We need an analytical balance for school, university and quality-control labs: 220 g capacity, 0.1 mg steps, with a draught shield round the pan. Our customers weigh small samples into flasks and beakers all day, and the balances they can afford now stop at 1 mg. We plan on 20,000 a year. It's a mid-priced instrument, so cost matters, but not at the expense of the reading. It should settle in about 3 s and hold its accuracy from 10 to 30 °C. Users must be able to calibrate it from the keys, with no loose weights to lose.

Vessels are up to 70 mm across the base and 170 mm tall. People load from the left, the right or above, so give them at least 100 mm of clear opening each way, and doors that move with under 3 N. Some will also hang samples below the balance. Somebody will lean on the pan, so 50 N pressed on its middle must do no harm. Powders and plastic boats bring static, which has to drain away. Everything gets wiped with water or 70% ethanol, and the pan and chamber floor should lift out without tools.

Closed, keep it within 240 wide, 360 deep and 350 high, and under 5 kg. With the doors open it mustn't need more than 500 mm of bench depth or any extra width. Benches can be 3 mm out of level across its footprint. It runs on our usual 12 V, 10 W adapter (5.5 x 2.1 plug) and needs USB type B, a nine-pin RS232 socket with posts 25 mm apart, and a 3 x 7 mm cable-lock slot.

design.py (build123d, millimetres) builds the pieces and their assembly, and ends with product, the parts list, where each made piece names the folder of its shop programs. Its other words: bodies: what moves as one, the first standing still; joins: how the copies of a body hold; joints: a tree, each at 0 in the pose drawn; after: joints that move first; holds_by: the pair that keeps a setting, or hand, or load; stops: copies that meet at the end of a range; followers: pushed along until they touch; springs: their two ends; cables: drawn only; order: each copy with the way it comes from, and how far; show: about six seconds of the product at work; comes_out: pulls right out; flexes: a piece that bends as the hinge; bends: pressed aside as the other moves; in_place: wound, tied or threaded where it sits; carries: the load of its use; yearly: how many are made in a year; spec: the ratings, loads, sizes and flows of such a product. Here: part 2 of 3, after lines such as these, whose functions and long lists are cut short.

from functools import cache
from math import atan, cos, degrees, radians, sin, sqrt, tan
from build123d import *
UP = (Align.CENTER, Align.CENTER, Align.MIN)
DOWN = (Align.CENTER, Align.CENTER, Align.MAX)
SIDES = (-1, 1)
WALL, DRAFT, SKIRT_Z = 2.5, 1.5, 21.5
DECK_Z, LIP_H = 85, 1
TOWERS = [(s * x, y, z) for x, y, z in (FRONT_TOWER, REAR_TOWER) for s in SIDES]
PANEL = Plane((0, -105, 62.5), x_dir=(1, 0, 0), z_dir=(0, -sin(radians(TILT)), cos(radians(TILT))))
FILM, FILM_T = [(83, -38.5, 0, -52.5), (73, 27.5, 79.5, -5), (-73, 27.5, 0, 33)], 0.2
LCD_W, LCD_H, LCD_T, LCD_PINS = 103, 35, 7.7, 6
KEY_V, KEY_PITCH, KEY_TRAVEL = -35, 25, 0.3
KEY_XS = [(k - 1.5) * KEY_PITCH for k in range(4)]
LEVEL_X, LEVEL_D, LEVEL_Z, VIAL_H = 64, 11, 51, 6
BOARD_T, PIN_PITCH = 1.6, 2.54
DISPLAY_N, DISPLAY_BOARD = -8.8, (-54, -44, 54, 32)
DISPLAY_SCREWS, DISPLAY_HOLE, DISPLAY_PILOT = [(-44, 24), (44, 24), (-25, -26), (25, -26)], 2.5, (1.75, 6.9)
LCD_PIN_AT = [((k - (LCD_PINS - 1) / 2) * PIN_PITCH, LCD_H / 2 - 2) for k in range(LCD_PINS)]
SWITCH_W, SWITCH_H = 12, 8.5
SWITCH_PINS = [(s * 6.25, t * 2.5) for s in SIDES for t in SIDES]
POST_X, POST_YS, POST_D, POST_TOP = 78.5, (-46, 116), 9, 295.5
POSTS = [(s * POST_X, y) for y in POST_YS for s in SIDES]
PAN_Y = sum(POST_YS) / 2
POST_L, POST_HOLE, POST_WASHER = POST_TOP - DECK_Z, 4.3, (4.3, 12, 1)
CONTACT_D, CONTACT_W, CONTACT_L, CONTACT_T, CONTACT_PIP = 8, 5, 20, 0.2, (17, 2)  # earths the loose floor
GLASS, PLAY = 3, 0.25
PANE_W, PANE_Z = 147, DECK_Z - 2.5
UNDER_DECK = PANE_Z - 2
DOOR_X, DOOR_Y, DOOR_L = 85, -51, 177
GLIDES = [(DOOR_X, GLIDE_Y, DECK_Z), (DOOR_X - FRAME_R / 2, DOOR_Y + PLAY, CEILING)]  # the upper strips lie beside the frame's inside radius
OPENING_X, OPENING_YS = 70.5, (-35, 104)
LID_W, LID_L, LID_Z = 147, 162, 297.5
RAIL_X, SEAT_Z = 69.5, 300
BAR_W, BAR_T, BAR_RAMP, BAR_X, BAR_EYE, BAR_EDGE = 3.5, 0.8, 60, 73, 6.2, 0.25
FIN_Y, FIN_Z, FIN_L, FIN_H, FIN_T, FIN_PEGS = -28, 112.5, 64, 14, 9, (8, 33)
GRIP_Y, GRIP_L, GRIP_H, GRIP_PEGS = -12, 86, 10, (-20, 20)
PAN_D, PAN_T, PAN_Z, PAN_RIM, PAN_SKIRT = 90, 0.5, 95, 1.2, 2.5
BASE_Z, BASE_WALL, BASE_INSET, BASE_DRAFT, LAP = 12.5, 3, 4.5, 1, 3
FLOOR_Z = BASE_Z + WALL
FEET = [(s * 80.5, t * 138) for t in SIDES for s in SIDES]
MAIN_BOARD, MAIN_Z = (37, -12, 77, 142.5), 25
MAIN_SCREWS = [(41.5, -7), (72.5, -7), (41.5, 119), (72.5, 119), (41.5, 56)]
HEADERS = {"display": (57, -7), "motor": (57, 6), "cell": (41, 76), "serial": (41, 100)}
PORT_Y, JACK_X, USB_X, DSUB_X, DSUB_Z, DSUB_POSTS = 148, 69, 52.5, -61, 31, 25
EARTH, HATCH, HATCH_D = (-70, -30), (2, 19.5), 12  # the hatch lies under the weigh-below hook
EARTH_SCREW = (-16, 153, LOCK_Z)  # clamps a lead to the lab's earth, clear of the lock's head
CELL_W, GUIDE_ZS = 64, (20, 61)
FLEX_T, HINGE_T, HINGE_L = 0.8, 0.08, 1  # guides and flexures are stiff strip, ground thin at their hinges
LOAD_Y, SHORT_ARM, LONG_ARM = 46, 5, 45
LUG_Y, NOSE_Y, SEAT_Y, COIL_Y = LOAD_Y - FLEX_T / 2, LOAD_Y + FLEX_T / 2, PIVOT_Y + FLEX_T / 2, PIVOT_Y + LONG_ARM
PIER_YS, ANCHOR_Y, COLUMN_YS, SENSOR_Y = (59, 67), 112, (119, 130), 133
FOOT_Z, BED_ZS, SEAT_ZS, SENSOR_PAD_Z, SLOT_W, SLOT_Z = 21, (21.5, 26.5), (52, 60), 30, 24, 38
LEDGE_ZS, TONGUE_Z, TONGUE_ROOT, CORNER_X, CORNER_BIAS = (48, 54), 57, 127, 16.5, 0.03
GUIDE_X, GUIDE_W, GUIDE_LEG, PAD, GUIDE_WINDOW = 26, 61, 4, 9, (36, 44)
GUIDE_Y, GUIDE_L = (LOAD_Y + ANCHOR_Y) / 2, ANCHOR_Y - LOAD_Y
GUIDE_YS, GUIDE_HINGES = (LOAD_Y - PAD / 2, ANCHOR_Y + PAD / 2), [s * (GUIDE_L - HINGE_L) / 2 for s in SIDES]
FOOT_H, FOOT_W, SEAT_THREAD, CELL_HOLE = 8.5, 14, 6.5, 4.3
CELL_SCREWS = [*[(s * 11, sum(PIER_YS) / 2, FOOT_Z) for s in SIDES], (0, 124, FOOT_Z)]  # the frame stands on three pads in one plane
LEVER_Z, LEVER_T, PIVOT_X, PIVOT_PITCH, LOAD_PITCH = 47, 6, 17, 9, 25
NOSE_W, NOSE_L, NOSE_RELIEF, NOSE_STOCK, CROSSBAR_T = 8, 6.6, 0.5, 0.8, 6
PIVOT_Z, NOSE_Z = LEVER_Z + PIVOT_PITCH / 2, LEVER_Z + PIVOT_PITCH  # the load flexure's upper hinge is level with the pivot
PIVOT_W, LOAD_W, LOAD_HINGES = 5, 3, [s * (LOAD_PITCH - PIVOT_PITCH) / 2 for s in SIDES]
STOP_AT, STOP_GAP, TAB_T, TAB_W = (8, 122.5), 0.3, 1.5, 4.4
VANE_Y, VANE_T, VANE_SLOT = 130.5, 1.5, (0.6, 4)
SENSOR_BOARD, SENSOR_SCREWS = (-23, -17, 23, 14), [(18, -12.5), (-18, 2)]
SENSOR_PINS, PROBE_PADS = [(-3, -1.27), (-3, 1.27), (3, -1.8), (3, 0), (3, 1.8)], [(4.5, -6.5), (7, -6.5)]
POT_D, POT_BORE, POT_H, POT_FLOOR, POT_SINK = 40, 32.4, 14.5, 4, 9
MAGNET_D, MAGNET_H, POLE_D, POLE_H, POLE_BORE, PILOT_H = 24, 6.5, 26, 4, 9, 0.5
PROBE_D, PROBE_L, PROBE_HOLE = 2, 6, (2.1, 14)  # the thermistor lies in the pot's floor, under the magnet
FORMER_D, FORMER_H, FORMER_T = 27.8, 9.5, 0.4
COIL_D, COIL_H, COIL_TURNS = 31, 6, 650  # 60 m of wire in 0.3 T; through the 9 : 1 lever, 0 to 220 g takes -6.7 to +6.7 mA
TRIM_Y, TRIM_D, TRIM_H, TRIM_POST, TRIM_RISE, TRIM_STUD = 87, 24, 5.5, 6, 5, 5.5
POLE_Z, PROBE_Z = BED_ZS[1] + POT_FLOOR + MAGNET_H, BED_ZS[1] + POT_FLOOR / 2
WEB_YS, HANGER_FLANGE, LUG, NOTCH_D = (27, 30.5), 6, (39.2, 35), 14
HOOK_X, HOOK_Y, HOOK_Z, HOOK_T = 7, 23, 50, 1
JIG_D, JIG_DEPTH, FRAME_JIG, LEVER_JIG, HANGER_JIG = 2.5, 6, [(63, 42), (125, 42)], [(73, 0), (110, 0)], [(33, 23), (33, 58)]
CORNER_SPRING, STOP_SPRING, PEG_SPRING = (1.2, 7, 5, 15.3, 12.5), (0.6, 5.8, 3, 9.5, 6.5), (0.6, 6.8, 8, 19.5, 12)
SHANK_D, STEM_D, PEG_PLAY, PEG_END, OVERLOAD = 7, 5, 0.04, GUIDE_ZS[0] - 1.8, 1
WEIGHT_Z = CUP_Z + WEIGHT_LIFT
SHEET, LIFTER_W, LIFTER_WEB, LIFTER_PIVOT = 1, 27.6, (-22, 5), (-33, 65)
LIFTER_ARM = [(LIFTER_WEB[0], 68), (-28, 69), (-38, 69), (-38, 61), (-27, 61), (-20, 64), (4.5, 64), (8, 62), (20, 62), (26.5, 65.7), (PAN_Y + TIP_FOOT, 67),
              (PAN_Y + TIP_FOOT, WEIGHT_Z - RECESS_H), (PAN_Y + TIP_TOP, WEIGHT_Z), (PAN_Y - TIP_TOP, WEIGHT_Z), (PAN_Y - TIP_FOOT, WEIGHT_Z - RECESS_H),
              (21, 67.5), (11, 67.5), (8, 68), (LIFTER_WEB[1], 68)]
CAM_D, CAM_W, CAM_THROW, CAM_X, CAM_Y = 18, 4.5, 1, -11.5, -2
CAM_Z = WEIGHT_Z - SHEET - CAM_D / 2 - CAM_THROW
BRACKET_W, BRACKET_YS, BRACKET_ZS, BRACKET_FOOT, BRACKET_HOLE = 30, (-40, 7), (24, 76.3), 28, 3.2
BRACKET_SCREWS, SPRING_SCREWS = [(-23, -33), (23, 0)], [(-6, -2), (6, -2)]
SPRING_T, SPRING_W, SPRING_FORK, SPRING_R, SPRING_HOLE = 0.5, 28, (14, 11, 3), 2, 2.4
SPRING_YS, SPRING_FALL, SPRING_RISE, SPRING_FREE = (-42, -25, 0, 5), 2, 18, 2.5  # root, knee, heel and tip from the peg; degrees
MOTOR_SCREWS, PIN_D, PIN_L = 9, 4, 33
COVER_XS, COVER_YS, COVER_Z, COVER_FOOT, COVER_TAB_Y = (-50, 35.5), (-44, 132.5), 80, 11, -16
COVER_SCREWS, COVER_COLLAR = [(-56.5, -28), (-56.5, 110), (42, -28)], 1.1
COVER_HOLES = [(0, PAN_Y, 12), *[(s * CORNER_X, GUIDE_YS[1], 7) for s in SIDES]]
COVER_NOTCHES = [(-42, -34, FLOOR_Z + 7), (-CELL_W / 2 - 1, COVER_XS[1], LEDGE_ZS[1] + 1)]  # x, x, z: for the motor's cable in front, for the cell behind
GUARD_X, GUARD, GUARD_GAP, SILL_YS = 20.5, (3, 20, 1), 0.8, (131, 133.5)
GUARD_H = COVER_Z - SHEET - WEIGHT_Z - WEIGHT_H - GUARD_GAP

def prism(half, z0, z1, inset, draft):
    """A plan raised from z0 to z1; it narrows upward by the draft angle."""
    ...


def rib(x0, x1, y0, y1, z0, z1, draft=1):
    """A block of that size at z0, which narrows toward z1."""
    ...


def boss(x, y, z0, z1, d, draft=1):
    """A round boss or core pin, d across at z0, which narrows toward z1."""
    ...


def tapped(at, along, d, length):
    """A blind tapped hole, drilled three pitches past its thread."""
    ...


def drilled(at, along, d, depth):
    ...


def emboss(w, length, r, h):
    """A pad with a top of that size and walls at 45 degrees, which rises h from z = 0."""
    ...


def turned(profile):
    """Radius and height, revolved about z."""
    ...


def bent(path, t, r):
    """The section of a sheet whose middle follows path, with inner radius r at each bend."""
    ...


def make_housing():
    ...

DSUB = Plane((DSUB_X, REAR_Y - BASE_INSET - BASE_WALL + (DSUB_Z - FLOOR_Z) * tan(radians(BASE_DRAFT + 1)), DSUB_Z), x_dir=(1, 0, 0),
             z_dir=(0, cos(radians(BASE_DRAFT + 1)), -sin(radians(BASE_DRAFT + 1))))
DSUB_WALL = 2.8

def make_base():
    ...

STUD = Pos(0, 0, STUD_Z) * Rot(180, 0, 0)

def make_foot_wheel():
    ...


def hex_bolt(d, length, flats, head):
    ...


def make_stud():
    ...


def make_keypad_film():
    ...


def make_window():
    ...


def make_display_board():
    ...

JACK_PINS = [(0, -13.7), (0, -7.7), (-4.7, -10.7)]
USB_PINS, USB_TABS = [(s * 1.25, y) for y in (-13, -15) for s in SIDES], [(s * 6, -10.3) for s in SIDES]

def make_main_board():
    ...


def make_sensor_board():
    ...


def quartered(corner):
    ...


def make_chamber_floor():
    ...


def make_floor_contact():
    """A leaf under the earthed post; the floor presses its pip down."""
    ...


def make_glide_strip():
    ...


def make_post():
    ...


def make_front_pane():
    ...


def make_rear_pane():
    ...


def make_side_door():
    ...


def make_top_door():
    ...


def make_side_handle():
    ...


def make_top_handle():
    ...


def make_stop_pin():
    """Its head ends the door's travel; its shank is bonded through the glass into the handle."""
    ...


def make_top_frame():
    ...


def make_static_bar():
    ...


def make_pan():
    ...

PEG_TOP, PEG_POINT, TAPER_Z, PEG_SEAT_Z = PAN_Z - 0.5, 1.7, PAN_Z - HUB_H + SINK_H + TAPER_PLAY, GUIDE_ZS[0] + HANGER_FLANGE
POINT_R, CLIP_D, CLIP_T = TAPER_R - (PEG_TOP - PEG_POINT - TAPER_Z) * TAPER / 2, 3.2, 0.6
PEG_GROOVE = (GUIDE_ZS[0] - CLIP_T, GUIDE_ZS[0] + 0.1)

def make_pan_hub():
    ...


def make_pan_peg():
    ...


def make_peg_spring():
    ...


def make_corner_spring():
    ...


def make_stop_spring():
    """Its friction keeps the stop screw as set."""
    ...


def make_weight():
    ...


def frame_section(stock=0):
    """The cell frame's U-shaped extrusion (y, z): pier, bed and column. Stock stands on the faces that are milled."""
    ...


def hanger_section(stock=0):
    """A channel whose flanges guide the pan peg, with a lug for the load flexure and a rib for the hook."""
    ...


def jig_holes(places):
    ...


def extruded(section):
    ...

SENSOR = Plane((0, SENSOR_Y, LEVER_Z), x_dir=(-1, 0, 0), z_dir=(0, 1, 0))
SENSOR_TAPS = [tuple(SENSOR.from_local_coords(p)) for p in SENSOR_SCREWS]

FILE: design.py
@cache
def make_cell_frame():
    low, high = GUIDE_ZS
    with BuildPart() as frame:
        add(extruded(frame_section()))
        # the lever is lowered into the slot, which also parts the two tongues
        add(rib(-SLOT_W / 2, SLOT_W / 2, SEAT_Y - 1, SENSOR_Y + 1, SLOT_Z, high, 0), mode=Mode.SUBTRACT)
        # the rear foot is sunk between the lower guide's seats, level with the front one
        add(rib(-FOOT_W / 2, FOOT_W / 2, ANCHOR_Y, COLUMN_YS[1], low, FOOT_Z, 0), mode=Mode.SUBTRACT)
        for s in SIDES:
            with Locations((s * GUIDE_X, GUIDE_YS[1], high), (s * CORNER_X, GUIDE_YS[1], LEDGE_ZS[0]), (s * GUIDE_X, GUIDE_YS[1], low)):
                Hole(1.5, 6.8)
            with Locations((s * CORNER_X, GUIDE_YS[1], high)):
                Hole(1.7, 5)
            add(tapped((s * PIVOT_X, SEAT_Y, NOSE_Z), (0, 1, 0), 3, SEAT_THREAD), mode=Mode.SUBTRACT)
        add(tapped((*STOP_AT, SLOT_Z), (0, 0, -1), 4, FOOT_H), mode=Mode.SUBTRACT)
        with Locations(Plane((0, COIL_Y, BED_ZS[0]), z_dir=(0, 0, -1))):
            CounterSinkHole(2.25, POT_SINK / 2, 6, 90)
        add([tapped(p, (0, 0, 1), 4, FOOT_H) for p in CELL_SCREWS], mode=Mode.SUBTRACT)
        add([tapped(p, (0, -1, 0), 3, SEAT_THREAD) for p in SENSOR_TAPS] + jig_holes(FRAME_JIG), mode=Mode.SUBTRACT)
    return frame.part


def make_hanger():
    low, high = GUIDE_ZS
    with BuildPart() as hanger:
        add(extruded(hanger_section()))
        for s in SIDES:
            with Locations((s * GUIDE_X, GUIDE_YS[0], high)):
                Hole(1.5, HANGER_FLANGE)
            add(tapped((s * GUIDE_X, GUIDE_YS[0], low), (0, 0, 1), 3, SEAT_THREAD), mode=Mode.SUBTRACT)
        # the peg's two bores, and the notch that clears the load flexure
        for y, z, d in ((PAN_Y, high, SHANK_D), (PAN_Y, low, STEM_D), (LOAD_Y + 2, high, NOTCH_D)):
            with Locations((0, y, z)):
                Hole(d / 2, HANGER_FLANGE)
        with Locations(Plane((0, LUG_Y, NOSE_Z - LOAD_PITCH), z_dir=(0, 1, 0))):
            Hole(1.5, LUG_Y - LUG[0])
        with Locations(Plane((HOOK_X, HOOK_Y, HOOK_Z), z_dir=(0, -1, 0))):
            Hole(1.5, WEB_YS[1] - HOOK_Y)
        add(jig_holes(HANGER_JIG), mode=Mode.SUBTRACT)
    return hanger.part


LEVER_SEATS = [((0, NOSE_Y, PIVOT_PITCH), NOSE_L), *[((s * PIVOT_X, SEAT_Y, 0), CROSSBAR_T) for s in SIDES]]  # mouth and length of each thread


# Half plan (x, y) of the lever from crossbar to vane, in the parting plane z = 0
def lever_plan(stock):
    return [(11, SEAT_Y + 1), (11, SEAT_Y - stock), (22, SEAT_Y - stock), (22, SEAT_Y + CROSSBAR_T), (10, SEAT_Y + CROSSBAR_T), (3, SEAT_Y + 16),
            (3, TRIM_Y - 8), (4.5, TRIM_Y - 4), (4.5, COIL_Y + 4), (2, COIL_Y + 9), (2, STOP_AT[1] - 5), (VANE_T / 2, STOP_AT[1] + 3), (VANE_T / 2, VANE_Y)]


def lever_casting():
    nose = (-NOSE_W / 2, NOSE_W / 2, NOSE_Y - NOSE_STOCK, NOSE_Y + NOSE_L, 0)
    with BuildPart() as lever:
        add(prism(lever_plan(0.4), 0, LEVER_T / 2, 0, 2))
        add(rib(0, STOP_AT[0] - 1.8, STOP_AT[1] - TAB_W / 2, STOP_AT[1] + TAB_W / 2, 0, TAB_T / 2, 2))
        mirror(about=Plane.XY)
        add([rib(*nose, z, 2) for z in (-LEVER_T / 2, SEAT_ZS[1] - LEVER_Z)])
    return lever.part


def make_lever():
    with BuildPart() as lever:
        add(lever_casting())
        for x0, x1, y, top in ((-6, 6, NOSE_Y, 15), (-6, 6, NOSE_Y + NOSE_RELIEF, SEAT_ZS[0] - LEVER_Z), (10, 23, SEAT_Y, 5), (-23, -10, SEAT_Y, 5)):
            add(rib(x0, x1, y - 2, y, -LEVER_T, top, 0), mode=Mode.SUBTRACT)
        for mouth, length in LEVER_SEATS:
            with Locations(Plane(mouth, z_dir=(0, -1, 0))):
                Hole(1.5, length + 1)
        with Locations((0, COIL_Y, 0), (0, TRIM_Y, 0)):
            Hole(1.5)
        with Locations(*[Plane((0, y, z), z_dir=(1, 0, 0)) for y, z in LEVER_JIG]):
            Hole(JIG_D / 2)
        with Locations((0, VANE_Y, 0)):
            Box(2 * VANE_T, 2 * VANE_SLOT[1], VANE_SLOT[0], mode=Mode.SUBTRACT)
    return lever.part


GUIDE = quartered([(GUIDE_W / 2, GUIDE_L / 2 + PAD), (GUIDE_X - PAD / 2, GUIDE_L / 2 + PAD), (GUIDE_X - PAD / 2, GUIDE_L / 2 - GUIDE_LEG)])
GUIDE_HOLES, FLEX_R = quartered([(GUIDE_X, (GUIDE_L + PAD) / 2)]), 0.5


def flexure_plan(pitch, waist):
    return quartered([(waist / 2, pitch / 2 - 3.5), (4, pitch / 2 - 3.5), (4, pitch / 2 + 3.5)]), [(0, s * pitch / 2) for s in SIDES]


def flexure(outline, screws, hinges):
    with BuildPart() as part:
        with BuildSketch() as flat:
            Polygon(*outline, align=None)
            fillet(flat.vertices(), FLEX_R)
            with Locations(*screws):
                Circle(1.6, mode=Mode.SUBTRACT)
        extrude(amount=FLEX_T)
        with Locations(*[(0, y, z) for y in hinges for z in (0, FLEX_T)]):
            Box(CELL_W, HINGE_L, FLEX_T - HINGE_T, mode=Mode.SUBTRACT)
    return part.part


def make_guide():
    with BuildPart() as guide:
        add(flexure(GUIDE, GUIDE_HOLES, GUIDE_HINGES))
        with BuildSketch():
            RectangleRounded(*GUIDE_WINDOW, 2)
        extrude(amount=FLEX_T, mode=Mode.SUBTRACT)
    return guide.part


def make_pivot_flexure():
    return flexure(*flexure_plan(PIVOT_PITCH, PIVOT_W), [0])


def make_load_flexure():
    return flexure(*flexure_plan(LOAD_PITCH, LOAD_W), LOAD_HINGES)


# Recesses in pot and pole centre both on the ground magnet; a countersunk screw centres the pot on the frame
PILOT_R = MAGNET_D / 2 + 0.05
POT = [(2, 0), (POT_D / 2 - 0.4, 0), (POT_D / 2, 0.4), (POT_D / 2, POT_H - 0.4), (POT_D / 2 - 0.4, POT_H), (POT_BORE / 2, POT_H), (POT_BORE / 2, POT_FLOOR + PILOT_H),
       (PILOT_R, POT_FLOOR + PILOT_H), (PILOT_R, POT_FLOOR), (2, POT_FLOOR)]
POLE = [(POLE_BORE / 2, 0), (PILOT_R, 0), (PILOT_R, -PILOT_H), (POLE_D / 2, -PILOT_H), (POLE_D / 2, POLE_H), (POLE_BORE / 2, POLE_H)]
GROOVE_Z, STOP_SEAT = TAB_T / 2 + STOP_GAP, SLOT_Z + STOP_SPRING[-1] - LEVER_Z
STOP = [(1.6, -15.5), (2, -15.1), (2, STOP_SEAT), (3, STOP_SEAT), (3, -GROOVE_Z), (1.5, -GROOVE_Z), (1.5, GROOVE_Z), (3, GROOVE_Z), (3, 7)]
DRIVER_SLOT = (1.5, 1.2)
TRIM = [(1.2, -TRIM_STUD), (1.5, 0.3 - TRIM_STUD), (1.5, -1.1), (1.15, -1.1), (1.15, 0), (TRIM_POST / 2, 0), (TRIM_POST / 2, TRIM_RISE), (TRIM_D / 2, TRIM_RISE), (TRIM_D / 2, TRIM_RISE + TRIM_H)]


def make_magnet_pot():
    with BuildPart() as pot:
        add(turned(POT))
        add(drilled((-POT_D / 2, 0, POT_FLOOR / 2), (1, 0, 0), *PROBE_HOLE), mode=Mode.SUBTRACT)
    return pot.part


def make_magnet():
    with BuildPart() as magnet:
        Cylinder(MAGNET_D / 2, MAGNET_H, align=UP)
        chamfer(magnet.edges().filter_by(GeomType.CIRCLE), 0.2)
        Hole(POLE_BORE / 2)
    return magnet.part


def make_pole_plate():
    return turned(POLE)


def former_form(t):
    with BuildPart() as form:
        with Locations((0, 0, -FORMER_H)):
            Cylinder(FORMER_D / 2 - FORMER_T + t, FORMER_H - FORMER_T + t, align=UP)
        fillet(form.faces().sort_by(Axis.Z)[-1].edges(), 1.2 + t)
    return form.part


def make_coil_former():
    with BuildPart() as former:
        add(former_form(FORMER_T))
        add(former_form(0), mode=Mode.SUBTRACT)
        Hole(1.6)
    return former.part


def make_coil():
    return turned([(FORMER_D / 2 + 0.03, -COIL_H / 2), (COIL_D / 2, -COIL_H / 2), (COIL_D / 2, COIL_H / 2), (FORMER_D / 2 + 0.03, COIL_H / 2)])


def slotted(profile):
    with BuildPart() as screw:
        add(turned([(0, profile[0][1]), *profile, (0, profile[-1][1])]))
        with Locations((0, 0, profile[-1][1])):
            Box(3 * profile[-1][0], *DRIVER_SLOT, align=DOWN, mode=Mode.SUBTRACT)
    return screw.part


def make_stop_screw():
    return slotted(STOP)


def make_counterweight():
    return slotted(TRIM)


HOOK = [(-4, 3.5), (-4, -4), (-1.5, -7), (-1.5, -19), (-8.5, -19), (-8.5, -15), (-11.5, -15), (-11.5, -22), (1.5, -22), (1.5, -7), (4, -4), (4, 3.5)]


def make_hook():
    with BuildPart() as hook:
        with BuildSketch() as flat:
            Polygon(*HOOK, align=None)
            fillet(flat.vertices(), 1)
            Circle(1.6, mode=Mode.SUBTRACT)
        extrude(amount=HOOK_T)
    return hook.part


def make_lifter():
    x, top = (LIFTER_W - SHEET) / 2, WEIGHT_Z - SHEET / 2
    with BuildPart() as lifter:
        with BuildSketch(Plane.XZ.offset(-LIFTER_WEB[1])):
            add(bent([(-x, 66), (-x, top), (x, top), (x, 66)], SHEET, SHEET))
        extrude(amount=LIFTER_WEB[1] - LIFTER_WEB[0])
        with BuildSketch(*[Plane.YZ.offset(s * x - SHEET / 2) for s in SIDES]):
            Polygon(*LIFTER_ARM, align=None)
            with Locations(LIFTER_PIVOT):
                Circle(PIN_D / 2 + 0.1, mode=Mode.SUBTRACT)
        extrude(amount=SHEET)
    return lifter.part


# Holes in the cheeks (y, z, d): the lifter's pin, the motor's boss and its screws; the far cheek's let the driver through
CHEEK_HOLES = {-1: [(*LIFTER_PIVOT, PIN_D + 0.1), (CAM_Y, CAM_Z, 4.2), *[(CAM_Y + s * MOTOR_SCREWS / 2, CAM_Z, 1.8) for s in SIDES]],
               1: [(*LIFTER_PIVOT, PIN_D + 0.1), *[(CAM_Y + s * MOTOR_SCREWS / 2, CAM_Z, 5) for s in SIDES]]}
COLLAR_H, SPRING_THREAD = 0.8, 2


def make_bracket():
    x, low, top = (BRACKET_W - SHEET) / 2, BRACKET_ZS[0] + SHEET / 2, BRACKET_ZS[1] - SHEET / 2
    with BuildPart() as bracket:
        with BuildSketch(Plane.XZ.offset(-BRACKET_YS[1])):
            add(bent([(-BRACKET_FOOT, low), (-x, low), (-x, top), (x, top), (x, low), (BRACKET_FOOT, low)], SHEET, SHEET))
        extrude(amount=BRACKET_YS[1] - BRACKET_YS[0])
        for s, holes in CHEEK_HOLES.items():
            for y, z, d in holes:
                with Locations(Plane((s * x, y, z), z_dir=(1, 0, 0))):
                    Cylinder(d / 2, 2 * SHEET, mode=Mode.SUBTRACT)
        with Locations(*[(*p, low) for p in BRACKET_SCREWS]):
            Hole(BRACKET_HOLE / 2)
        with Locations(*[(*p, BRACKET_ZS[1]) for p in SPRING_SCREWS]):
            Cylinder((SPRING_THREAD + SHEET) / 2, SHEET + COLLAR_H, align=DOWN)
            Hole(SPRING_THREAD / 2)
    return bracket.part


def make_spring_plate():
    """A fork that presses the parked weight onto the lifter with about 4 N, and stays 0.9 clear of the lowered one."""
    root, knee, heel, tip = SPRING_YS
    fall = (heel - knee) * tan(radians(SPRING_FALL))
    with BuildPart() as spring:
        with BuildSketch(Plane.YZ):
            with Locations((0, SPRING_T / 2)):
                add(bent([(root, 0), (knee, 0), (heel, -fall), (tip, (tip - heel) * tan(radians(SPRING_RISE)) - fall)], SPRING_T, SPRING_R))
        extrude(amount=SPRING_W / 2, both=True)
        with BuildSketch():
            RectangleRounded(SPRING_FORK[0], 2 * SPRING_FORK[1], SPRING_FORK[2])
            with Locations(*[(x, y - PAN_Y) for x, y in SPRING_SCREWS]):
                Circle(SPRING_HOLE / 2)
        extrude(amount=3, both=True, mode=Mode.SUBTRACT)
    return spring.part


def make_cell_cover():
    (x0, x1), (y0, y1), t = COVER_XS, COVER_YS, SHEET
    low, top = FLOOR_Z + t / 2, COVER_Z - t / 2
    with BuildPart() as cover:
        with BuildSketch(Plane.XZ.offset(2 * t - y1)):
            add(bent([(x0 - COVER_FOOT, low), (x0 + t / 2, low), (x0 + t / 2, top), (x1 - t / 2, top), (x1 - t / 2, low), (x1 + COVER_FOOT, low)], t, t))
        extrude(amount=y1 - y0 - 4 * t)
        # beside the main board the wall has no foot
        add(rib(x1 - t, x1 + COVER_FOOT, COVER_TAB_Y, y1, FLOOR_Z, FLOOR_Z + 3 * t, 0), mode=Mode.SUBTRACT)
        add(rib(x1 - t, x1, COVER_TAB_Y + 2 * t, y1 - 2 * t, FLOOR_Z, FLOOR_Z + 3 * t, 0))
        with BuildSketch(Plane.YZ.offset(x0 + 2 * t)):
            add(bent([(y0 + t / 2, low), (y0 + t / 2, top), (y1 - t / 2, top), (y1 - t / 2, low)], t, t))
        extrude(amount=x1 - x0 - 4 * t)
        for y, (left, right, z) in zip(COVER_YS, COVER_NOTCHES):
            add(rib(left, right, y - t, y + t, FLOOR_Z, z, 0), mode=Mode.SUBTRACT)
        for z, mode in ((COVER_Z - t, Mode.ADD), (COVER_Z, Mode.SUBTRACT)):
            add([Pos(s * GUARD_X, PAN_Y, z) * emboss(*GUARD, -GUARD_H) for s in SIDES], mode=mode)
        for x, y, d in COVER_HOLES:
            with Locations((x, y, COVER_Z)):
                Hole(d / 2, 2 * t)
        with Locations(*[(x, y, FLOOR_Z) for x, y in COVER_SCREWS]):
            Cylinder((3 + t) / 2, t + COVER_COLLAR, align=UP)
            Hole(1.5, 3 * t)
    return cover.part


def make_cam():
    """An eccentric with a D bore for the gear motor's 3 mm shaft."""
    with BuildPart() as cam:
        with Locations((0, CAM_THROW)):
            Cylinder(CAM_D / 2, CAM_W, align=UP)
        add(boss(0, CAM_THROW, CAM_W, 1.8, CAM_D - 3.6), mode=Mode.SUBTRACT)
        add(boss(0, 0, 1.8, CAM_W, 6.5))
        with BuildSketch():
            Circle(1.48)
            with Locations((0, 0.98)):
                Rectangle(3, 1, align=(Align.CENTER, Align.MIN), mode=Mode.SUBTRACT)
        extrude(amount=CAM_W, mode=Mode.SUBTRACT)
    return cam.part


PIN_HEAD, PIN_GROOVE = (6.5, 1.5), (CLIP_D, BRACKET_W + 0.5, BRACKET_W + 1.2)


def make_lifter_pin():
    (d, z0, z1), r = PIN_GROOVE, PIN_D / 2
    return turned([(0, -PIN_HEAD[1]), (PIN_HEAD[0] / 2, -PIN_HEAD[1]), (PIN_HEAD[0] / 2, 0), (r, 0), (r, z0), (d / 2, z0), (d / 2, z1), (r, z1), (r, PIN_L), (0, PIN_L)])


# Bought parts
def make_screw(d, length, head_d, head_h, point=0.36):
    with BuildPart() as screw:
        add(turned([(0, -length), (max(d / 2 - point, 0.3), -length), (d / 2, point - length), (d / 2, 0), (head_d / 2, 0), (head_d / 2, 0.4 * head_h), (0.3 * head_d, head_h), (0, head_h)]))
        with Locations((0, 0, head_h)):
            for turn in (0, 90):
                Box(0.5 * head_d, 0.2 * d, 0.55 * head_h, rotation=(0, 0, turn), align=DOWN, mode=Mode.SUBTRACT)
    return screw.part


def make_frame_screw():
    with BuildPart() as screw:
        add(turned([(0, -12), (1.5, -12), (1.5, 0), (2.85, 0), (2.85, 0.3), (2.3, 1.1), (1.3, 1.65), (0, 1.65)]))
        with BuildSketch(Plane.XY.offset(1.65)):
            RegularPolygon(1, 6, major_radius=False)
        extrude(amount=-1.1, mode=Mode.SUBTRACT)
    return screw.part


def make_pot_screw():
    with BuildPart() as screw:
        add(turned([(0, -10), (2, -10), (2, -2.48), (4.48, 0), (0, 0)]))
        with BuildSketch():
            RegularPolygon(1.25, 6, major_radius=False)
        extrude(amount=-1.5, mode=Mode.SUBTRACT)
    return screw.part


def make_washer(bore=3.2, d=7, t=0.5):
    return turned([(bore / 2, 0), (d / 2, 0), (d / 2, t), (bore / 2, t)])


def make_nut(d, flats, h):
    with BuildPart() as nut:
        with BuildSketch():
            RegularPolygon(flats / 2, 6, major_radius=False)
            Circle(d / 2, mode=Mode.SUBTRACT)
        extrude(amount=h)
    return nut.part


def make_e_clip():
    with BuildPart() as clip:
        add(make_washer(CLIP_D, 7, CLIP_T))
        Box(4, 2.7, 2, align=(Align.MIN, Align.CENTER, Align.CENTER), mode=Mode.SUBTRACT)
    return clip.part


def make_hatch_plug():
    r = HATCH_D / 2
    with BuildPart() as plug:
        add(turned([(0, 1.5), (7.75, 1.2), (7.75, 0), (r - 0.05, 0), (r - 0.05, -WALL), (r + 0.45, -WALL - 1.2), (r - 0.55, -9.5), (r - 1.1, -9.5), (r - 1.1, 0), (0, 0)]))
        with Locations((0, 0, -0.8)):
            for turn in (0, 90):
                Box(2 * HATCH_D, 1.5, 10, rotation=(0, 0, turn), align=DOWN, mode=Mode.SUBTRACT)
    return plug.part


def pins(places, d, length):
    return [Pos(*p) * Solid.make_cylinder(d / 2, length, Plane(origin=(0, 0, 0), z_dir=(0, 0, -1))) for p in places]


def make_display():
    with BuildPart() as lcd:
        Box(LCD_W, LCD_H, LCD_T, align=UP)
        add(pins(LCD_PIN_AT, 0.8, 3))
    return lcd.part


def make_switch_body():
    with BuildPart() as body:
        Box(SWITCH_W, SWITCH_W, 3.5, align=UP)
        with Locations((0, 0, 3.5)):
            Hole(3.45, 1.3)
        with Locations(*SWITCH_PINS):
            Box(0.8, 1, 1.3, align=UP)
        add(pins(SWITCH_PINS, 0.8, 3.5))
    return body.part


def make_switch_button():
    with BuildPart() as button:
        with Locations((0, 0, 2.5)):
            Cylinder(3.4, SWITCH_H - 2.5, align=UP)
    return button.part


def make_vial():
    with BuildPart() as vial:
        Cylinder(LEVEL_D / 2 - 0.1, VIAL_H, align=UP)
        chamfer(vial.faces().sort_by(Axis.Z)[-1].edges(), 0.5)
    return vial.part


def make_position_sensor():
    """Emitter and split photodiode face each other across the slot."""
    with BuildPart() as sensor:
        Box(8.5, 5, 7.5, align=UP)
        with Locations((0, 0, 1.5)):
            Box(3, 6, 7, align=UP, mode=Mode.SUBTRACT)
        add(pins([(x, -y) for x, y in SENSOR_PINS], 0.5, 3))
    return sensor.part


def make_motor():
    with BuildPart() as motor:
        Box(12, 10, 9, align=DOWN)
        with BuildSketch(Plane.XY.offset(-9)):
            Circle(6)
            Rectangle(13, 10, mode=Mode.INTERSECT)
        extrude(amount=-15)
        with Locations((0, 0, -24)):
            Cylinder(3.8, 8, align=DOWN)
        with Locations((0, 0, -26)):
            Box(12, 10, 1, align=DOWN)
        Cylinder(2, 0.8, align=UP)
        with Locations((0, 0, 0.8)):
            Hole(1.53, 5.3)
        with GridLocations(MOTOR_SCREWS, 0, 2, 1):
            Hole(0.8, 2)
    return motor.part


def make_motor_shaft():
    with BuildPart() as shaft:
        with Locations((0, 0, -4.5)):
            Cylinder(1.5, 14.5, align=UP)
        with Locations((0, 1, 1)):
            Box(3, 3, 10, align=(Align.CENTER, Align.MIN, Align.MIN), mode=Mode.SUBTRACT)
    return shaft.part


def make_serial_socket():
    """Nine-pin female D-sub with clinch nuts; the front of its flange is z = 0."""
    with BuildPart() as socket:
        with BuildSketch():
            RectangleRounded(31, 12.5, 1)
        extrude(amount=-1)
        with BuildSketch(Plane.XY.offset(-6)) as shell:
            Polygon((-8.6, -4), (8.6, -4), (7.2, 4), (-7.2, 4), align=None)
            fillet(shell.vertices(), 2)
        extrude(amount=12.2)
        with Locations(*[((k - 4) * 1.385, 1.42 * (-1) ** (k + 1), 6.2) for k in range(9)]):
            Hole(0.55, 5)
        with GridLocations(DSUB_POSTS, 0, 2, 1):
            Cylinder(2.6, 4, align=DOWN)
            Hole(1.42)
    return socket.part


def make_jack_post():
    with BuildPart() as post:
        add(make_nut(2.84, 4.75, 3.2))
        Cylinder(1.5, 0.8, align=UP)
        Cylinder(1.42, 6.5, align=DOWN)
    return post.part


def make_power_jack():
    """For a 5.5 x 2.1 plug; its mouth is y = 0."""
    with BuildPart() as jack:
        Box(9, 14.5, 11, align=(Align.CENTER, Align.MAX, Align.MIN))
        add(drilled((0, 0, 6.5), (0, -1, 0), 6, 10), mode=Mode.SUBTRACT)
        add(Solid.make_cylinder(1, 12, Plane((0, -13, 6.5), z_dir=(0, 1, 0))))
        add(pins(JACK_PINS, 2, 3))
    return jack.part


def make_usb_socket():
    """USB type B; its mouth is y = 0."""
    back = (Align.CENTER, Align.MAX, Align.CENTER)
    with BuildPart() as socket:
        with Locations((0, 0, 5.5)):
            Box(12, 16, 11, align=back)
            Box(8.9, 12, 8.2, align=back, mode=Mode.SUBTRACT)
            Box(5.6, 13, 3.2, align=back)
        add(pins(USB_PINS, 0.7, 3))
        add(pins(USB_TABS, 2, 3))
    return socket.part


def make_earth_tag(bore):
    with BuildPart() as tag:
        with BuildSketch():
            Circle(4)
            Rectangle(11, 3, align=(Align.MIN, Align.CENTER))
            Circle(bore / 2, mode=Mode.SUBTRACT)
        extrude(amount=0.5)
    return tag.part


def make_earth_plug():
    with BuildPart() as plug:
        add(rib(5, 17, -2, 2, -0.5, 1.5, 0))
        add(rib(5, 11.5, -1.5, 1.5, 0.02, 0.48, 0), mode=Mode.SUBTRACT)
    return plug.part


def make_thermistor():
    with BuildPart() as bead:
        Cylinder(PROBE_D / 2, PROBE_L, align=UP)
    return bead.part


def at(point, along, x_dir=None):
    """The place of a part whose own z points along that direction."""
    return Plane(point, x_dir=x_dir, z_dir=along).location


TO_TOP, TO_FLOOR, TO_FRONT, TO_REAR, TO_LEFT, TO_RIGHT = (0, 0, 1), (0, 0, -1), (0, -1, 0), (0, 1, 0), (-1, 0, 0), (1, 0, 0)
DISPLAY = PANEL.location * Pos(0, 0, DISPLAY_N)
MOTOR = at((-BRACKET_W / 2, CAM_Y, CAM_Z), TO_RIGHT, TO_REAR)
# Where the flexures are clamped, and which way the screw heads look: pivots, the lever's nose, lower guide, upper guide, the hanger's lug
CLAMPS = [*[((s * PIVOT_X, SEAT_Y - FLEX_T, z), TO_FRONT) for z in (LEVER_Z, NOSE_Z) for s in SIDES], ((0, LUG_Y, NOSE_Z), TO_FRONT),
          *[((s * GUIDE_X, y, z + t * FLEX_T), (0, 0, t)) for z, t in zip(GUIDE_ZS, SIDES) for y in GUIDE_YS for s in SIDES],
          ((0, NOSE_Y, NOSE_Z - LOAD_PITCH), TO_REAR)]
FORMER_CLAMP = at((0, COIL_Y, LEVER_Z - LEVER_T / 2 - FORMER_T), TO_FLOOR)
CORNERS = [Pos(s * CORNER_X, GUIDE_YS[1], GUIDE_ZS[1]) for s in SIDES]
PROBE_X, POST_TAG_Z = PROBE_HOLE[1] - POT_D / 2, UNDER_DECK - POST_WASHER[2]

if __name__ == "__main__":
    wheel, stud, post, door, fin, stop = make_foot_wheel(), make_stud(), make_post(), make_side_door(), make_side_handle(), make_stop_pin()
    switch, button, guide, pivot, washer, clip = make_switch_body(), make_switch_button(), make_guide(), make_pivot_flexure(), make_washer(), make_e_clip()
    glide, corner_spring, post_washer, post_tag = make_glide_strip(), make_corner_spring(), make_washer(*POST_WASHER), make_earth_tag(4.3)
    m2, m3, m3_long = make_screw(2, 3, 4, 1.6, 0.25), make_screw(3, 6, 5.6, 2.4), make_screw(3, 30, 5.6, 2.4)
    m4, m16 = make_screw(4, 14, 8, 3.1), make_screw(1.6, 2.5, 3.2, 1.3, 0.2)
    board_screw, housing_screw, frame_screw, jack_post = make_screw(2.2, 8, 4.2, 1.8, 1.75), make_screw(3.5, 13, 6.6, 2.9, 2.8), make_frame_screw(), make_jack_post()
    assembly = Compound(children=[
        Location() * make_base(),  # Base-1
        *[Pos(x, y) * wheel for x, y in FEET],  # Foot wheel
        *[Pos(x, y) * STUD * stud for x, y in FEET],  # Foot stud
        at((*HATCH, BASE_Z), TO_FLOOR) * make_hatch_plug(),  # Hatch plug-1
        at(EARTH_SCREW, TO_REAR) * make_screw(4, 6, 8, 3.1),  # Earth screw-1
        Location() * make_housing(),  # Housing-1
        *[at((x, y, z - 3), TO_FLOOR) * housing_screw for x, y, z in TOWERS],  # Housing screw
        PANEL.location * make_keypad_film(),  # Keypad film-1
        PANEL.location * Pos(0, 0, -FILM_T) * make_window(),  # Window-1
        DISPLAY * Pos(0, 0, -BOARD_T) * make_display_board(),  # Display board-1
        DISPLAY * make_display(),  # Display-1
        *[DISPLAY * Pos(x, KEY_V) * switch for x in KEY_XS],  # Switch body
        *[DISPLAY * Pos(x, KEY_V) * button for x in KEY_XS],  # Switch button
        *[DISPLAY * at((u, v, -BOARD_T), TO_FLOOR) * board_screw for u, v in DISPLAY_SCREWS],  # Display screw
        Pos(LEVEL_X, PANEL.origin.Y, LEVEL_Z) * make_vial(),  # Bubble level-1
        Pos(0, PAN_Y, DECK_Z) * make_chamber_floor(),  # Chamber floor-1
        Pos(*POSTS[0], DECK_Z - CONTACT_T) * make_floor_contact(),  # Floor contact-1
        *[Pos(x, y, DECK_Z) * post for x, y in POSTS],  # Post
        *[Pos(x, y, POST_TAG_Z) * post_washer for x, y in POSTS],  # Post washer
        *[at((x, y, POST_TAG_Z - 0.5), TO_FLOOR) * m4 for x, y in POSTS],  # Post screw
        *[at((x, y, POST_TAG_Z), TO_FLOOR, TO_REAR if y < PAN_Y else TO_FRONT) * post_tag for x, y in POSTS],  # Post tag
        at((*EARTH, BRACKET_ZS[0]), TO_TOP, TO_REAR) * make_earth_tag(3.2),  # Base tag-1
        at((*EARTH, BRACKET_ZS[0]), TO_TOP, TO_REAR) * make_earth_plug(),  # Earth plug-1
        *[Pos(s * x, y, z) * glide for x, y, z in GLIDES for s in SIDES],  # Glide strip
        at((-PANE_W / 2, POST_YS[0] + GLASS / 2, PANE_Z), TO_FRONT, TO_RIGHT) * make_front_pane(),  # Front pane-1
        at((-PANE_W / 2, POST_YS[1] + GLASS / 2, PANE_Z), TO_FRONT, TO_RIGHT) * make_rear_pane(),  # Rear pane-1
        *[at((s * DOOR_X - GLASS / 2, DOOR_Y, DECK_Z), TO_RIGHT, TO_REAR) * door for s in SIDES],  # Side door
        *[at((s * (DOOR_X + GLASS / 2), FIN_Y, FIN_Z), (s, 0, 0), TO_TOP) * fin for s in SIDES],  # Side handle
        Pos(-LID_W / 2, OPENING_YS[0], LID_Z) * make_top_door(),  # Top door-1
        Pos(0, GRIP_Y, LID_Z + GLASS) * make_top_handle(),  # Top handle-1
        *[at((s * (DOOR_X - GLASS / 2), FIN_Y, FIN_Z + FIN_PEGS[1]), (-s, 0, 0)) * stop for s in SIDES],  # Stop pin
        *[at((x, GRIP_Y, LID_Z), TO_FLOOR) * stop for x in GRIP_PEGS],  # Stop pin
        Location() * make_top_frame(),  # Top frame-1
        Pos(0, POST_YS[0], SEAT_Z) * make_static_bar(),  # Static bar-1
        *[Pos(x, y, SEAT_Z + BAR_T * (y < 0)) * frame_screw for x, y in POSTS],  # Frame screw
        Pos(0, PAN_Y, PAN_Z) * make_pan(),  # Pan-1
        Pos(0, PAN_Y, PAN_Z) * make_pan_hub(),  # Pan hub-1
        Pos(0, PAN_Y) * make_pan_peg(),  # Pan peg-1
        Pos(0, PAN_Y, PEG_SEAT_Z) * make_peg_spring(),  # Peg spring-1
        Location() * make_cell_frame(),  # Cell frame-1
        *[at((x, y, BASE_Z), TO_FLOOR) * m4 for x, y, z in CELL_SCREWS],  # Cell screw
        Location() * make_hanger(),  # Hanger-1
        at((HOOK_X, HOOK_Y, HOOK_Z), TO_FRONT, TO_RIGHT) * make_hook(),  # Hook-1
        Pos(0, 0, LEVER_Z) * make_lever(),  # Lever-1
        *[at((0, GUIDE_Y, z), (0, 0, t), TO_RIGHT) * guide for z, t in zip(GUIDE_ZS, SIDES)],  # Guide
        *[at((s * PIVOT_X, SEAT_Y, PIVOT_Z), TO_FRONT, TO_RIGHT) * pivot for s in SIDES],  # Pivot flexure
        at((0, NOSE_Y, NOSE_Z - LOAD_PITCH / 2), TO_FRONT, TO_RIGHT) * make_load_flexure(),  # Load flexure-1
        *[at(*clamp) * washer for clamp in CLAMPS],  # Washer
        *[at(*clamp) * Pos(0, 0, 0.5) * m3 for clamp in CLAMPS[:-1]],  # Flexure screw
        at(*CLAMPS[-1]) * Pos(0, 0, 0.5) * hex_bolt(3, 6, 5.5, 2),  # Lug screw-1
        *[place * corner_spring for place in CORNERS],  # Corner spring
        *[place * Pos(0, 0, CORNER_SPRING[-1]) * washer for place in CORNERS],  # Washer
        *[place * Pos(0, 0, CORNER_SPRING[-1] + 0.5) * m3_long for place in CORNERS],  # Corner load screw
        Pos(*STOP_AT, LEVER_Z) * make_stop_screw(),  # Stop screw-1
        Pos(*STOP_AT, SLOT_Z) * make_stop_spring(),  # Stop spring-1
        Pos(0, TRIM_Y, LEVER_Z + LEVER_T / 2) * make_counterweight(),  # Counterweight-1
        Pos(0, COIL_Y, BED_ZS[1]) * make_magnet_pot(),  # Magnet pot-1

        Pos(0, COIL_Y, BED_ZS[1] + POT_FLOOR) * make_magnet(),  # Magnet-1
        Pos(0, COIL_Y, POLE_Z) * make_pole_plate(),  # Pole plate-1
        at((0, COIL_Y, BED_ZS[0]), TO_FLOOR) * make_pot_screw(),  # Pot screw-1
        at((PROBE_X, COIL_Y, PROBE_Z), TO_LEFT) * make_thermistor(),  # Thermistor-1
        FORMER_CLAMP * washer,  # Coil washer-1
        FORMER_CLAMP * Pos(0, 0, 0.5) * m3,  # Coil screw-1
        Pos(0, COIL_Y, LEVER_Z - LEVER_T / 2) * make_coil_former(),  # Coil former-1
        Pos(0, COIL_Y, POLE_Z + POLE_H / 2) * make_coil(),  # Coil-1
        SENSOR.location * make_sensor_board(),  # Sensor board-1
        SENSOR.location * Rot(180, 0, 0) * make_position_sensor(),  # Position sensor-1
        Location() * make_bracket(),  # Bracket-1
        Location() * make_lifter(),  # Lifter-1
        at((-BRACKET_W / 2, *LIFTER_PIVOT), TO_RIGHT) * make_lifter_pin(),  # Lifter pin-1
        at((PIN_GROOVE[1] - BRACKET_W / 2, *LIFTER_PIVOT), TO_RIGHT, TO_FLOOR) * clip,  # E-clip-1
        Pos(0, PAN_Y, PEG_GROOVE[0]) * clip,  # E-clip-2
        MOTOR * make_motor(),  # Motor-1
        MOTOR * make_motor_shaft(),  # Motor shaft-1
        *[MOTOR * Pos(s * MOTOR_SCREWS / 2, 0, SHEET) * m16 for s in SIDES],  # Motor screw
        MOTOR * Pos(0, 0, CAM_X + BRACKET_W / 2) * make_cam(),  # Cam-1
        MOTOR * Pos(0, 0, CAM_X + BRACKET_W / 2 + CAM_W) * make_washer(2.94, 8, 0.8),  # Cam ring-1
        Pos(0, PAN_Y, WEIGHT_Z) * make_weight(),  # Weight-1
        Pos(0, PAN_Y, BRACKET_ZS[1]) * make_spring_plate(),  # Spring plate-1
        *[Pos(x, y, BRACKET_ZS[1] + SPRING_T) * m2 for x, y in SPRING_SCREWS],  # Spring screw
        Pos(0, 0, MAIN_Z) * make_main_board(),  # Main board-1
        Pos(JACK_X, PORT_Y, MAIN_Z + BOARD_T) * make_power_jack(),  # Power jack-1
        Pos(USB_X, PORT_Y, MAIN_Z + BOARD_T) * make_usb_socket(),  # USB socket-1
        *[Pos(x, y, MAIN_Z + BOARD_T) * m3 for x, y in MAIN_SCREWS],  # Screw
        *[Pos(x, y, BRACKET_ZS[0] + SHEET) * m3 for x, y in BRACKET_SCREWS],  # Screw
        *[SENSOR.location * Pos(u, v, BOARD_T) * m3 for u, v in SENSOR_SCREWS],  # Screw
        at((HOOK_X, HOOK_Y - HOOK_T, HOOK_Z), TO_FRONT) * m3,  # Screw-10
        Pos(*EARTH, BRACKET_ZS[0] + 0.5) * m3,  # Screw-11
        Location() * make_cell_cover(),  # Cell cover-1
        *[at((x, y, BASE_Z), TO_FLOOR) * m3 for x, y in COVER_SCREWS],  # Screw
        DSUB.location * make_serial_socket(),  # Serial socket-1
        *[DSUB.location * Pos(s * DSUB_POSTS / 2, 0, DSUB_WALL) * jack_post for s in SIDES],  # Jack post
    ])


def made(folder, material, finish, **more):
    return {"folder": folder, "material": material, "finish": finish, **more}


def bought(name, material, finish, grams, **more):
    return {"bought": name, "material": material, "finish": finish, "grams": grams, **more}


def thread(male, d, pitch, start, end):
    return {"male": male, "d": d, "pitch": pitch, "from": start, "to": end}


def copies(name, *numbers):
    return [f"{name}-{n}" for n in numbers]


def put(*names, way=TO_TOP, travel=30):
    return {"put": [n for name in names for n in ([name] if isinstance(name, str) else name)], "from": way, "travel": travel}


def clamp(*numbers, way):
    """The washers, then the screws, that clamp flexures."""
    return [put(copies("Washer", *numbers), way=way, travel=10), put(copies("Flexure screw", *numbers), way=way, travel=10)]


def harness(header, *way):
    """A cable along (point, direction) pairs to that header of the main board."""
    way = (*way, ((*HEADERS[header], MAIN_Z + BOARD_T), TO_FLOOR))
    return [{"d": 1.5, "finish": finish, "through": [["frame", tuple(Vector(p) + Vector(s, s, 0)), along] for p, along in way]}
            for s, finish in zip(SIDES, ("red plastic", "black plastic"))]


FOUR = (1, 2, 3, 4)
WHITE, GLASSY, STAINLESS, SPRING_STRIP = "#ececf1 plastic", "clear", "stainless steel 304", "stainless spring steel 301"
A4, BRASS = {"material": "stainless steel 316", "finish": "stainless steel"}, {"material": "brass", "finish": "brass"}
OUT, IN = tuple(PANEL.z_dir), tuple(-PANEL.z_dir)
KEYS = ("zero key", "print key", "function key", "tare key")
DOORS = ("left door", "right door")
SWITCH = "tactile switch 12 x 12 x 8.5, through-hole, round plunger, 1.6 N"
GEAR_MOTOR = "12 mm gear motor with encoder, 6 V 0.5 W, 60 rpm, 45 N mm"

product = {
    "name": "Analytical balance 220 g x 0.1 mg",
    "yearly": 20000,
    "pieces": {
        "Base": made("base", "aluminium A380", "#9a9ca3 paint"),
        "Foot wheel": made("foot_wheel", "PA6", "#c8161e plastic"),
        "Housing": made("housing", "ABS", WHITE),
        "Keypad film": made("keypad_film", "polyester film", "#dcdde1 plastic", flexible=True),
        "Window": made("window", "PC", GLASSY),
        "Display board": made("display_board", "FR4", "green plastic"),
        "Main board": made("main_board", "FR4", "green plastic"),
        "Sensor board": made("sensor_board", "FR4", "green plastic"),
        "Chamber floor": made("chamber_floor", STAINLESS, "stainless steel"),
        "Floor contact": made("floor_contact", SPRING_STRIP, "stainless steel", flexible=True),
        "Glide strip": made("glide_strip", "PTFE slideway liner", WHITE),
        "Post": made("post", STAINLESS, "chrome"),  # mirror-polished, not plated
        "Front pane": made("front_pane", "soda-lime glass", GLASSY),
        "Rear pane": made("rear_pane", "soda-lime glass", GLASSY),
        "Side door": made("side_door", "soda-lime glass", GLASSY),
        "Top door": made("top_door", "soda-lime glass", GLASSY),
        "Side handle": made("side_handle", "ABS", WHITE),
        "Top handle": made("top_handle", "ABS", WHITE),
        "Stop pin": made("stop_pin", "aluminium 5052-H32", "aluminium"),
        "Top frame": made("top_frame", "ABS", WHITE),
        "Static bar": made("static_bar", "aluminium 5052-H32", "#b01820 paint"),  # the eyes are masked: the right-hand posts are earthed through them
        "Pan": made("pan", STAINLESS, "stainless steel"),
        "Pan hub": made("pan_hub", "aluminium 6061-T6", "aluminium"),
        "Pan peg": made("pan_peg", "stainless steel 303", "stainless steel"),
        "Peg spring": made("peg_spring", STAINLESS, "stainless steel"),
        "Corner spring": made("corner_spring", "spring steel", "steel"),
        "Stop spring": made("stop_spring", STAINLESS, "stainless steel"),
        "Cell frame": made("cell_frame", "aluminium 6061-T6", "aluminium", threads=[thread(False, 4, 0.7, (*STOP_AT, SLOT_Z), (*STOP_AT, SLOT_Z - FOOT_H))]),
        "Cell cover": made("cell_cover", "galvanised steel DX51D", "zinc steel"),
        "Hanger": made("hanger", "aluminium 6061-T6", "aluminium"),
        "Hook": made("hook", STAINLESS, "stainless steel"),
        "Lever": made("lever", "aluminium A380", "aluminium", threads=[thread(False, 3, 0.5, (0, TRIM_Y, LEVER_T / 2), (0, TRIM_Y, -LEVER_T / 2))]),
        # mill-hardened strip, yield 760 MPa: the load flexure bears 160 N either way, a guide's rail 150 N, the pivots 16 N across
        "Guide": made("guide", "beryllium copper", "copper", flexible=True),
        "Pivot flexure": made("pivot_flexure", "beryllium copper", "copper", flexible=True),
        "Load flexure": made("load_flexure", "beryllium copper", "copper", flexible=True),
        "Stop screw": made("stop_screw", "brass C360", "brass", threads=[thread(True, 4, 0.7, (0, 0, STOP[0][1]), (0, 0, STOP_SEAT - 2))]),
        "Counterweight": made("counterweight", "brass C360", "brass", threads=[thread(True, 3, 0.5, (0, 0, TRIM[0][1]), (0, 0, TRIM[2][1]))]),
        "Magnet pot": made("magnet_pot", "free-cutting steel 11SMnPb30", "nickel"),
        "Pole plate": made("pole_plate", "free-cutting steel 11SMnPb30", "nickel"),
        "Magnet": made("magnet", "magnet SmCo", "steel"),
        "Coil former": made("coil_former", "aluminium 5052-H32", "aluminium"),
        "Coil": made("coil", "copper winding", "copper"),
        "Bracket": made("bracket", "galvanised steel DX51D", "zinc steel"),
        "Lifter": made("lifter", STAINLESS, "stainless steel"),
        "Lifter pin": made("lifter_pin", "cold-heading steel C10C", "zinc steel"),
        "Cam": made("cam", "acetal (POM)", "white plastic"),
        "Weight": made("weight", "stainless steel 316", "stainless steel"),
        "Spring plate": made("spring_plate", SPRING_STRIP, "stainless steel", flexible=True),
        "Foot stud": {"bought": "ISO4017 M6x16"},
        "Housing screw": {"bought": "TAPPING 3.5x13"},
        "Display screw": {"bought": "TAPPING 2.2x8"},
        "Post screw": {"bought": "ISO7045 M4x14"},
        "Pot screw": {"bought": "ISO10642 M4x10"},
        "Cell screw": {"bought": "ISO7045 M4x14"},
        "Earth screw": {"bought": "ISO7045 M4x6", **A4},
        "Frame screw": {"bought": "ISO7380 M3x12", "finish": "stainless steel"},
        # nothing that the magnet could pull rides on the lever
        "Coil screw": {"bought": "ISO7045 M3x6", **BRASS},
        "Coil washer": {"bought": "ISO7089 M3", **BRASS},
        "Flexure screw": {"bought": "ISO7045 M3x6", **A4},
        "Lug screw": {"bought": "ISO4017 M3x6", **A4},
        "Screw": {"bought": "ISO7045 M3x6"},
        "Spring screw": {"bought": "ISO7045 M2x3"},
        "Corner load screw": {"bought": "ISO7045 M3x30"},
        "Motor screw": {"bought": "ISO7045 M1.6x2.5"},
        "Washer": {"bought": "ISO7089 M3", **A4},
        "Post washer": bought("large or penny washer ISO7093 M4, 12 x 1, zinc steel", "mild steel", "zinc steel", 0.77),
        "E-clip": {"bought": "DIN6799 3.2"},
        "Cam ring": bought("toothed push-on retaining ring for a 3 mm shaft, 8 outside", "spring steel", "blackened steel", 0.1),
        "Hatch plug": bought("hole plug 12 mm, flat head 15.5, panel 0.8 to 3.2", "pa66", "black plastic", 0.6),
        "Display": bought("two-line LCD module with serial controller and LED backlight, 5 V 0.3 W", "glass", "#e4f1f6 plastic", 40),
        "Switch body": bought(SWITCH, "pa6", "black plastic", 0.85),
        "Switch button": bought(SWITCH, "pom", "grey plastic", 0.12),
        "Bubble level": bought("glass bullseye level vial 11 x 6", "glass", "#8a9478 plastic", 1),
        "Position sensor": bought("slotted optical sensor, infrared emitter and split photodiode", "PC", "black plastic", 0.5),
        "Motor": bought(GEAR_MOTOR, "steel", "zinc steel", 10.5, threads=[thread(False, 1.6, 0.35, (s * MOTOR_SCREWS / 2, 0, 0), (s * MOTOR_SCREWS / 2, 0, -2)) for s in SIDES]),
        "Motor shaft": bought(GEAR_MOTOR, "steel", "steel", 0.8),
        "Serial socket": bought("D-sub socket, nine pins, with 4-40 UNC clinch nuts", "steel", "zinc steel", 7,
                                threads=[thread(False, 2.84, 0.635, (s * DSUB_POSTS / 2, 0, 0), (s * DSUB_POSTS / 2, 0, -4)) for s in SIDES]),
        "Jack post": bought("D-sub jack post 4-40 UNC, head 3.2", "brass", "nickel", 0.8, threads=[thread(True, 2.84, 0.635, (0, 0, 0), (0, 0, -6.5))]),
        "Power jack": bought("DC jack for 5.5 x 2.1 plugs, through-hole", "pa66", "black plastic", 2),
        "USB socket": bought("USB type B socket, through-hole", "steel", "nickel", 3.5),
        "Post tag": bought("solder tag M4", "brass", "tin", 0.3),
        "Base tag": bought("quick-connect tab 2.8 x 0.5 with M3 eye", "brass", "tin", 0.3),
        "Earth plug": bought("quick-connect crimp receptacle 2.8 x 0.5", "brass", "tin", 0.3),
        "Thermistor": bought("NTC thermistor 30k, epoxy bead 2 x 6 with two leads", "epoxy", "black plastic", 0.1),
    },
    "bodies": {
        "frame": ["Base-1"],
        **{f"foot {n}": [f"Foot wheel-{n}", f"Foot stud-{n}"] for n in FOUR},
        **{name: [f"Switch button-{n}"] for n, name in enumerate(KEYS, 1)},
        **{name: [f"Side door-{n}", f"Side handle-{n}", f"Stop pin-{n}"] for n, name in enumerate(DOORS, 1)},
        "top door": ["Top door-1", "Top handle-1", *copies("Stop pin", 3, 4)],
        "hanger": ["Hanger-1", "Load flexure-1", "Peg spring-1", "Hook-1", "Screw-10", "Lug screw-1", *copies("Washer", 6, 7, 10, 11, 14), *copies("Flexure screw", 6, 7, 10, 11)],
        "lever": ["Lever-1", "Counterweight-1", "Coil former-1", "Coil-1", "Coil screw-1", "Coil washer-1", *copies("Washer", 1, 2, 5), *copies("Flexure screw", 1, 2, 5)],
        "peg": ["Pan peg-1", "E-clip-2"],
        "pan": ["Pan-1", "Pan hub-1"],
        "cam": ["Motor shaft-1", "Cam-1", "Cam ring-1"],
        "lifter": ["Lifter-1"],
        "weight": ["Weight-1"],
    },
    "joins": [
        *[[f"Foot wheel-{n}", f"Foot stud-{n}", "overmould"] for n in FOUR],
        *[[f"Glide strip-{n}", seat, "glue"] for n, seat in zip(FOUR, ("Housing-1", "Housing-1", "Top frame-1", "Top frame-1"))],  # etched, self-adhesive back
        ["Chamber floor-1", "Housing-1", "rests"], ["Earth plug-1", "Base tag-1", "press"], ["Thermistor-1", "Magnet pot-1", "glue"],
        *[[f"Switch body-{n}", "Display board-1", "solder"] for n in FOUR],
        ["Display-1", "Display board-1", "glue"],  # double-sided tape under the backlight takes the load off the pins
        ["Display-1", "Display board-1", "solder"], ["Position sensor-1", "Sensor board-1", "solder"],
        ["Power jack-1", "Main board-1", "solder"], ["USB socket-1", "Main board-1", "solder"],
        ["Keypad film-1", "Housing-1", "glue"], ["Window-1", "Keypad film-1", "glue"], ["Bubble level-1", "Housing-1", "glue"], ["Hatch plug-1", "Base-1", "snap"],
        *[[f"Side handle-{n}", f"Side door-{n}", "glue"] for n in (1, 2)], ["Top handle-1", "Top door-1", "glue"],
        *[[f"Stop pin-{n}", grip, "glue"] for n, grip in zip(FOUR, ("Side handle-1", "Side handle-2", "Top handle-1", "Top handle-1"))],
        ["Pan hub-1", "Pan-1", "glue"],  # conductive epoxy, which earths the pan
        ["Magnet-1", "Magnet pot-1", "glue"], ["Pole plate-1", "Magnet-1", "glue"], ["Coil-1", "Coil former-1", "glue"],
        ["Cam-1", "Motor shaft-1", "press"], ["Cam ring-1", "Motor shaft-1", "press"],  # the flat drives the cam, the ring's teeth keep it on
    ],
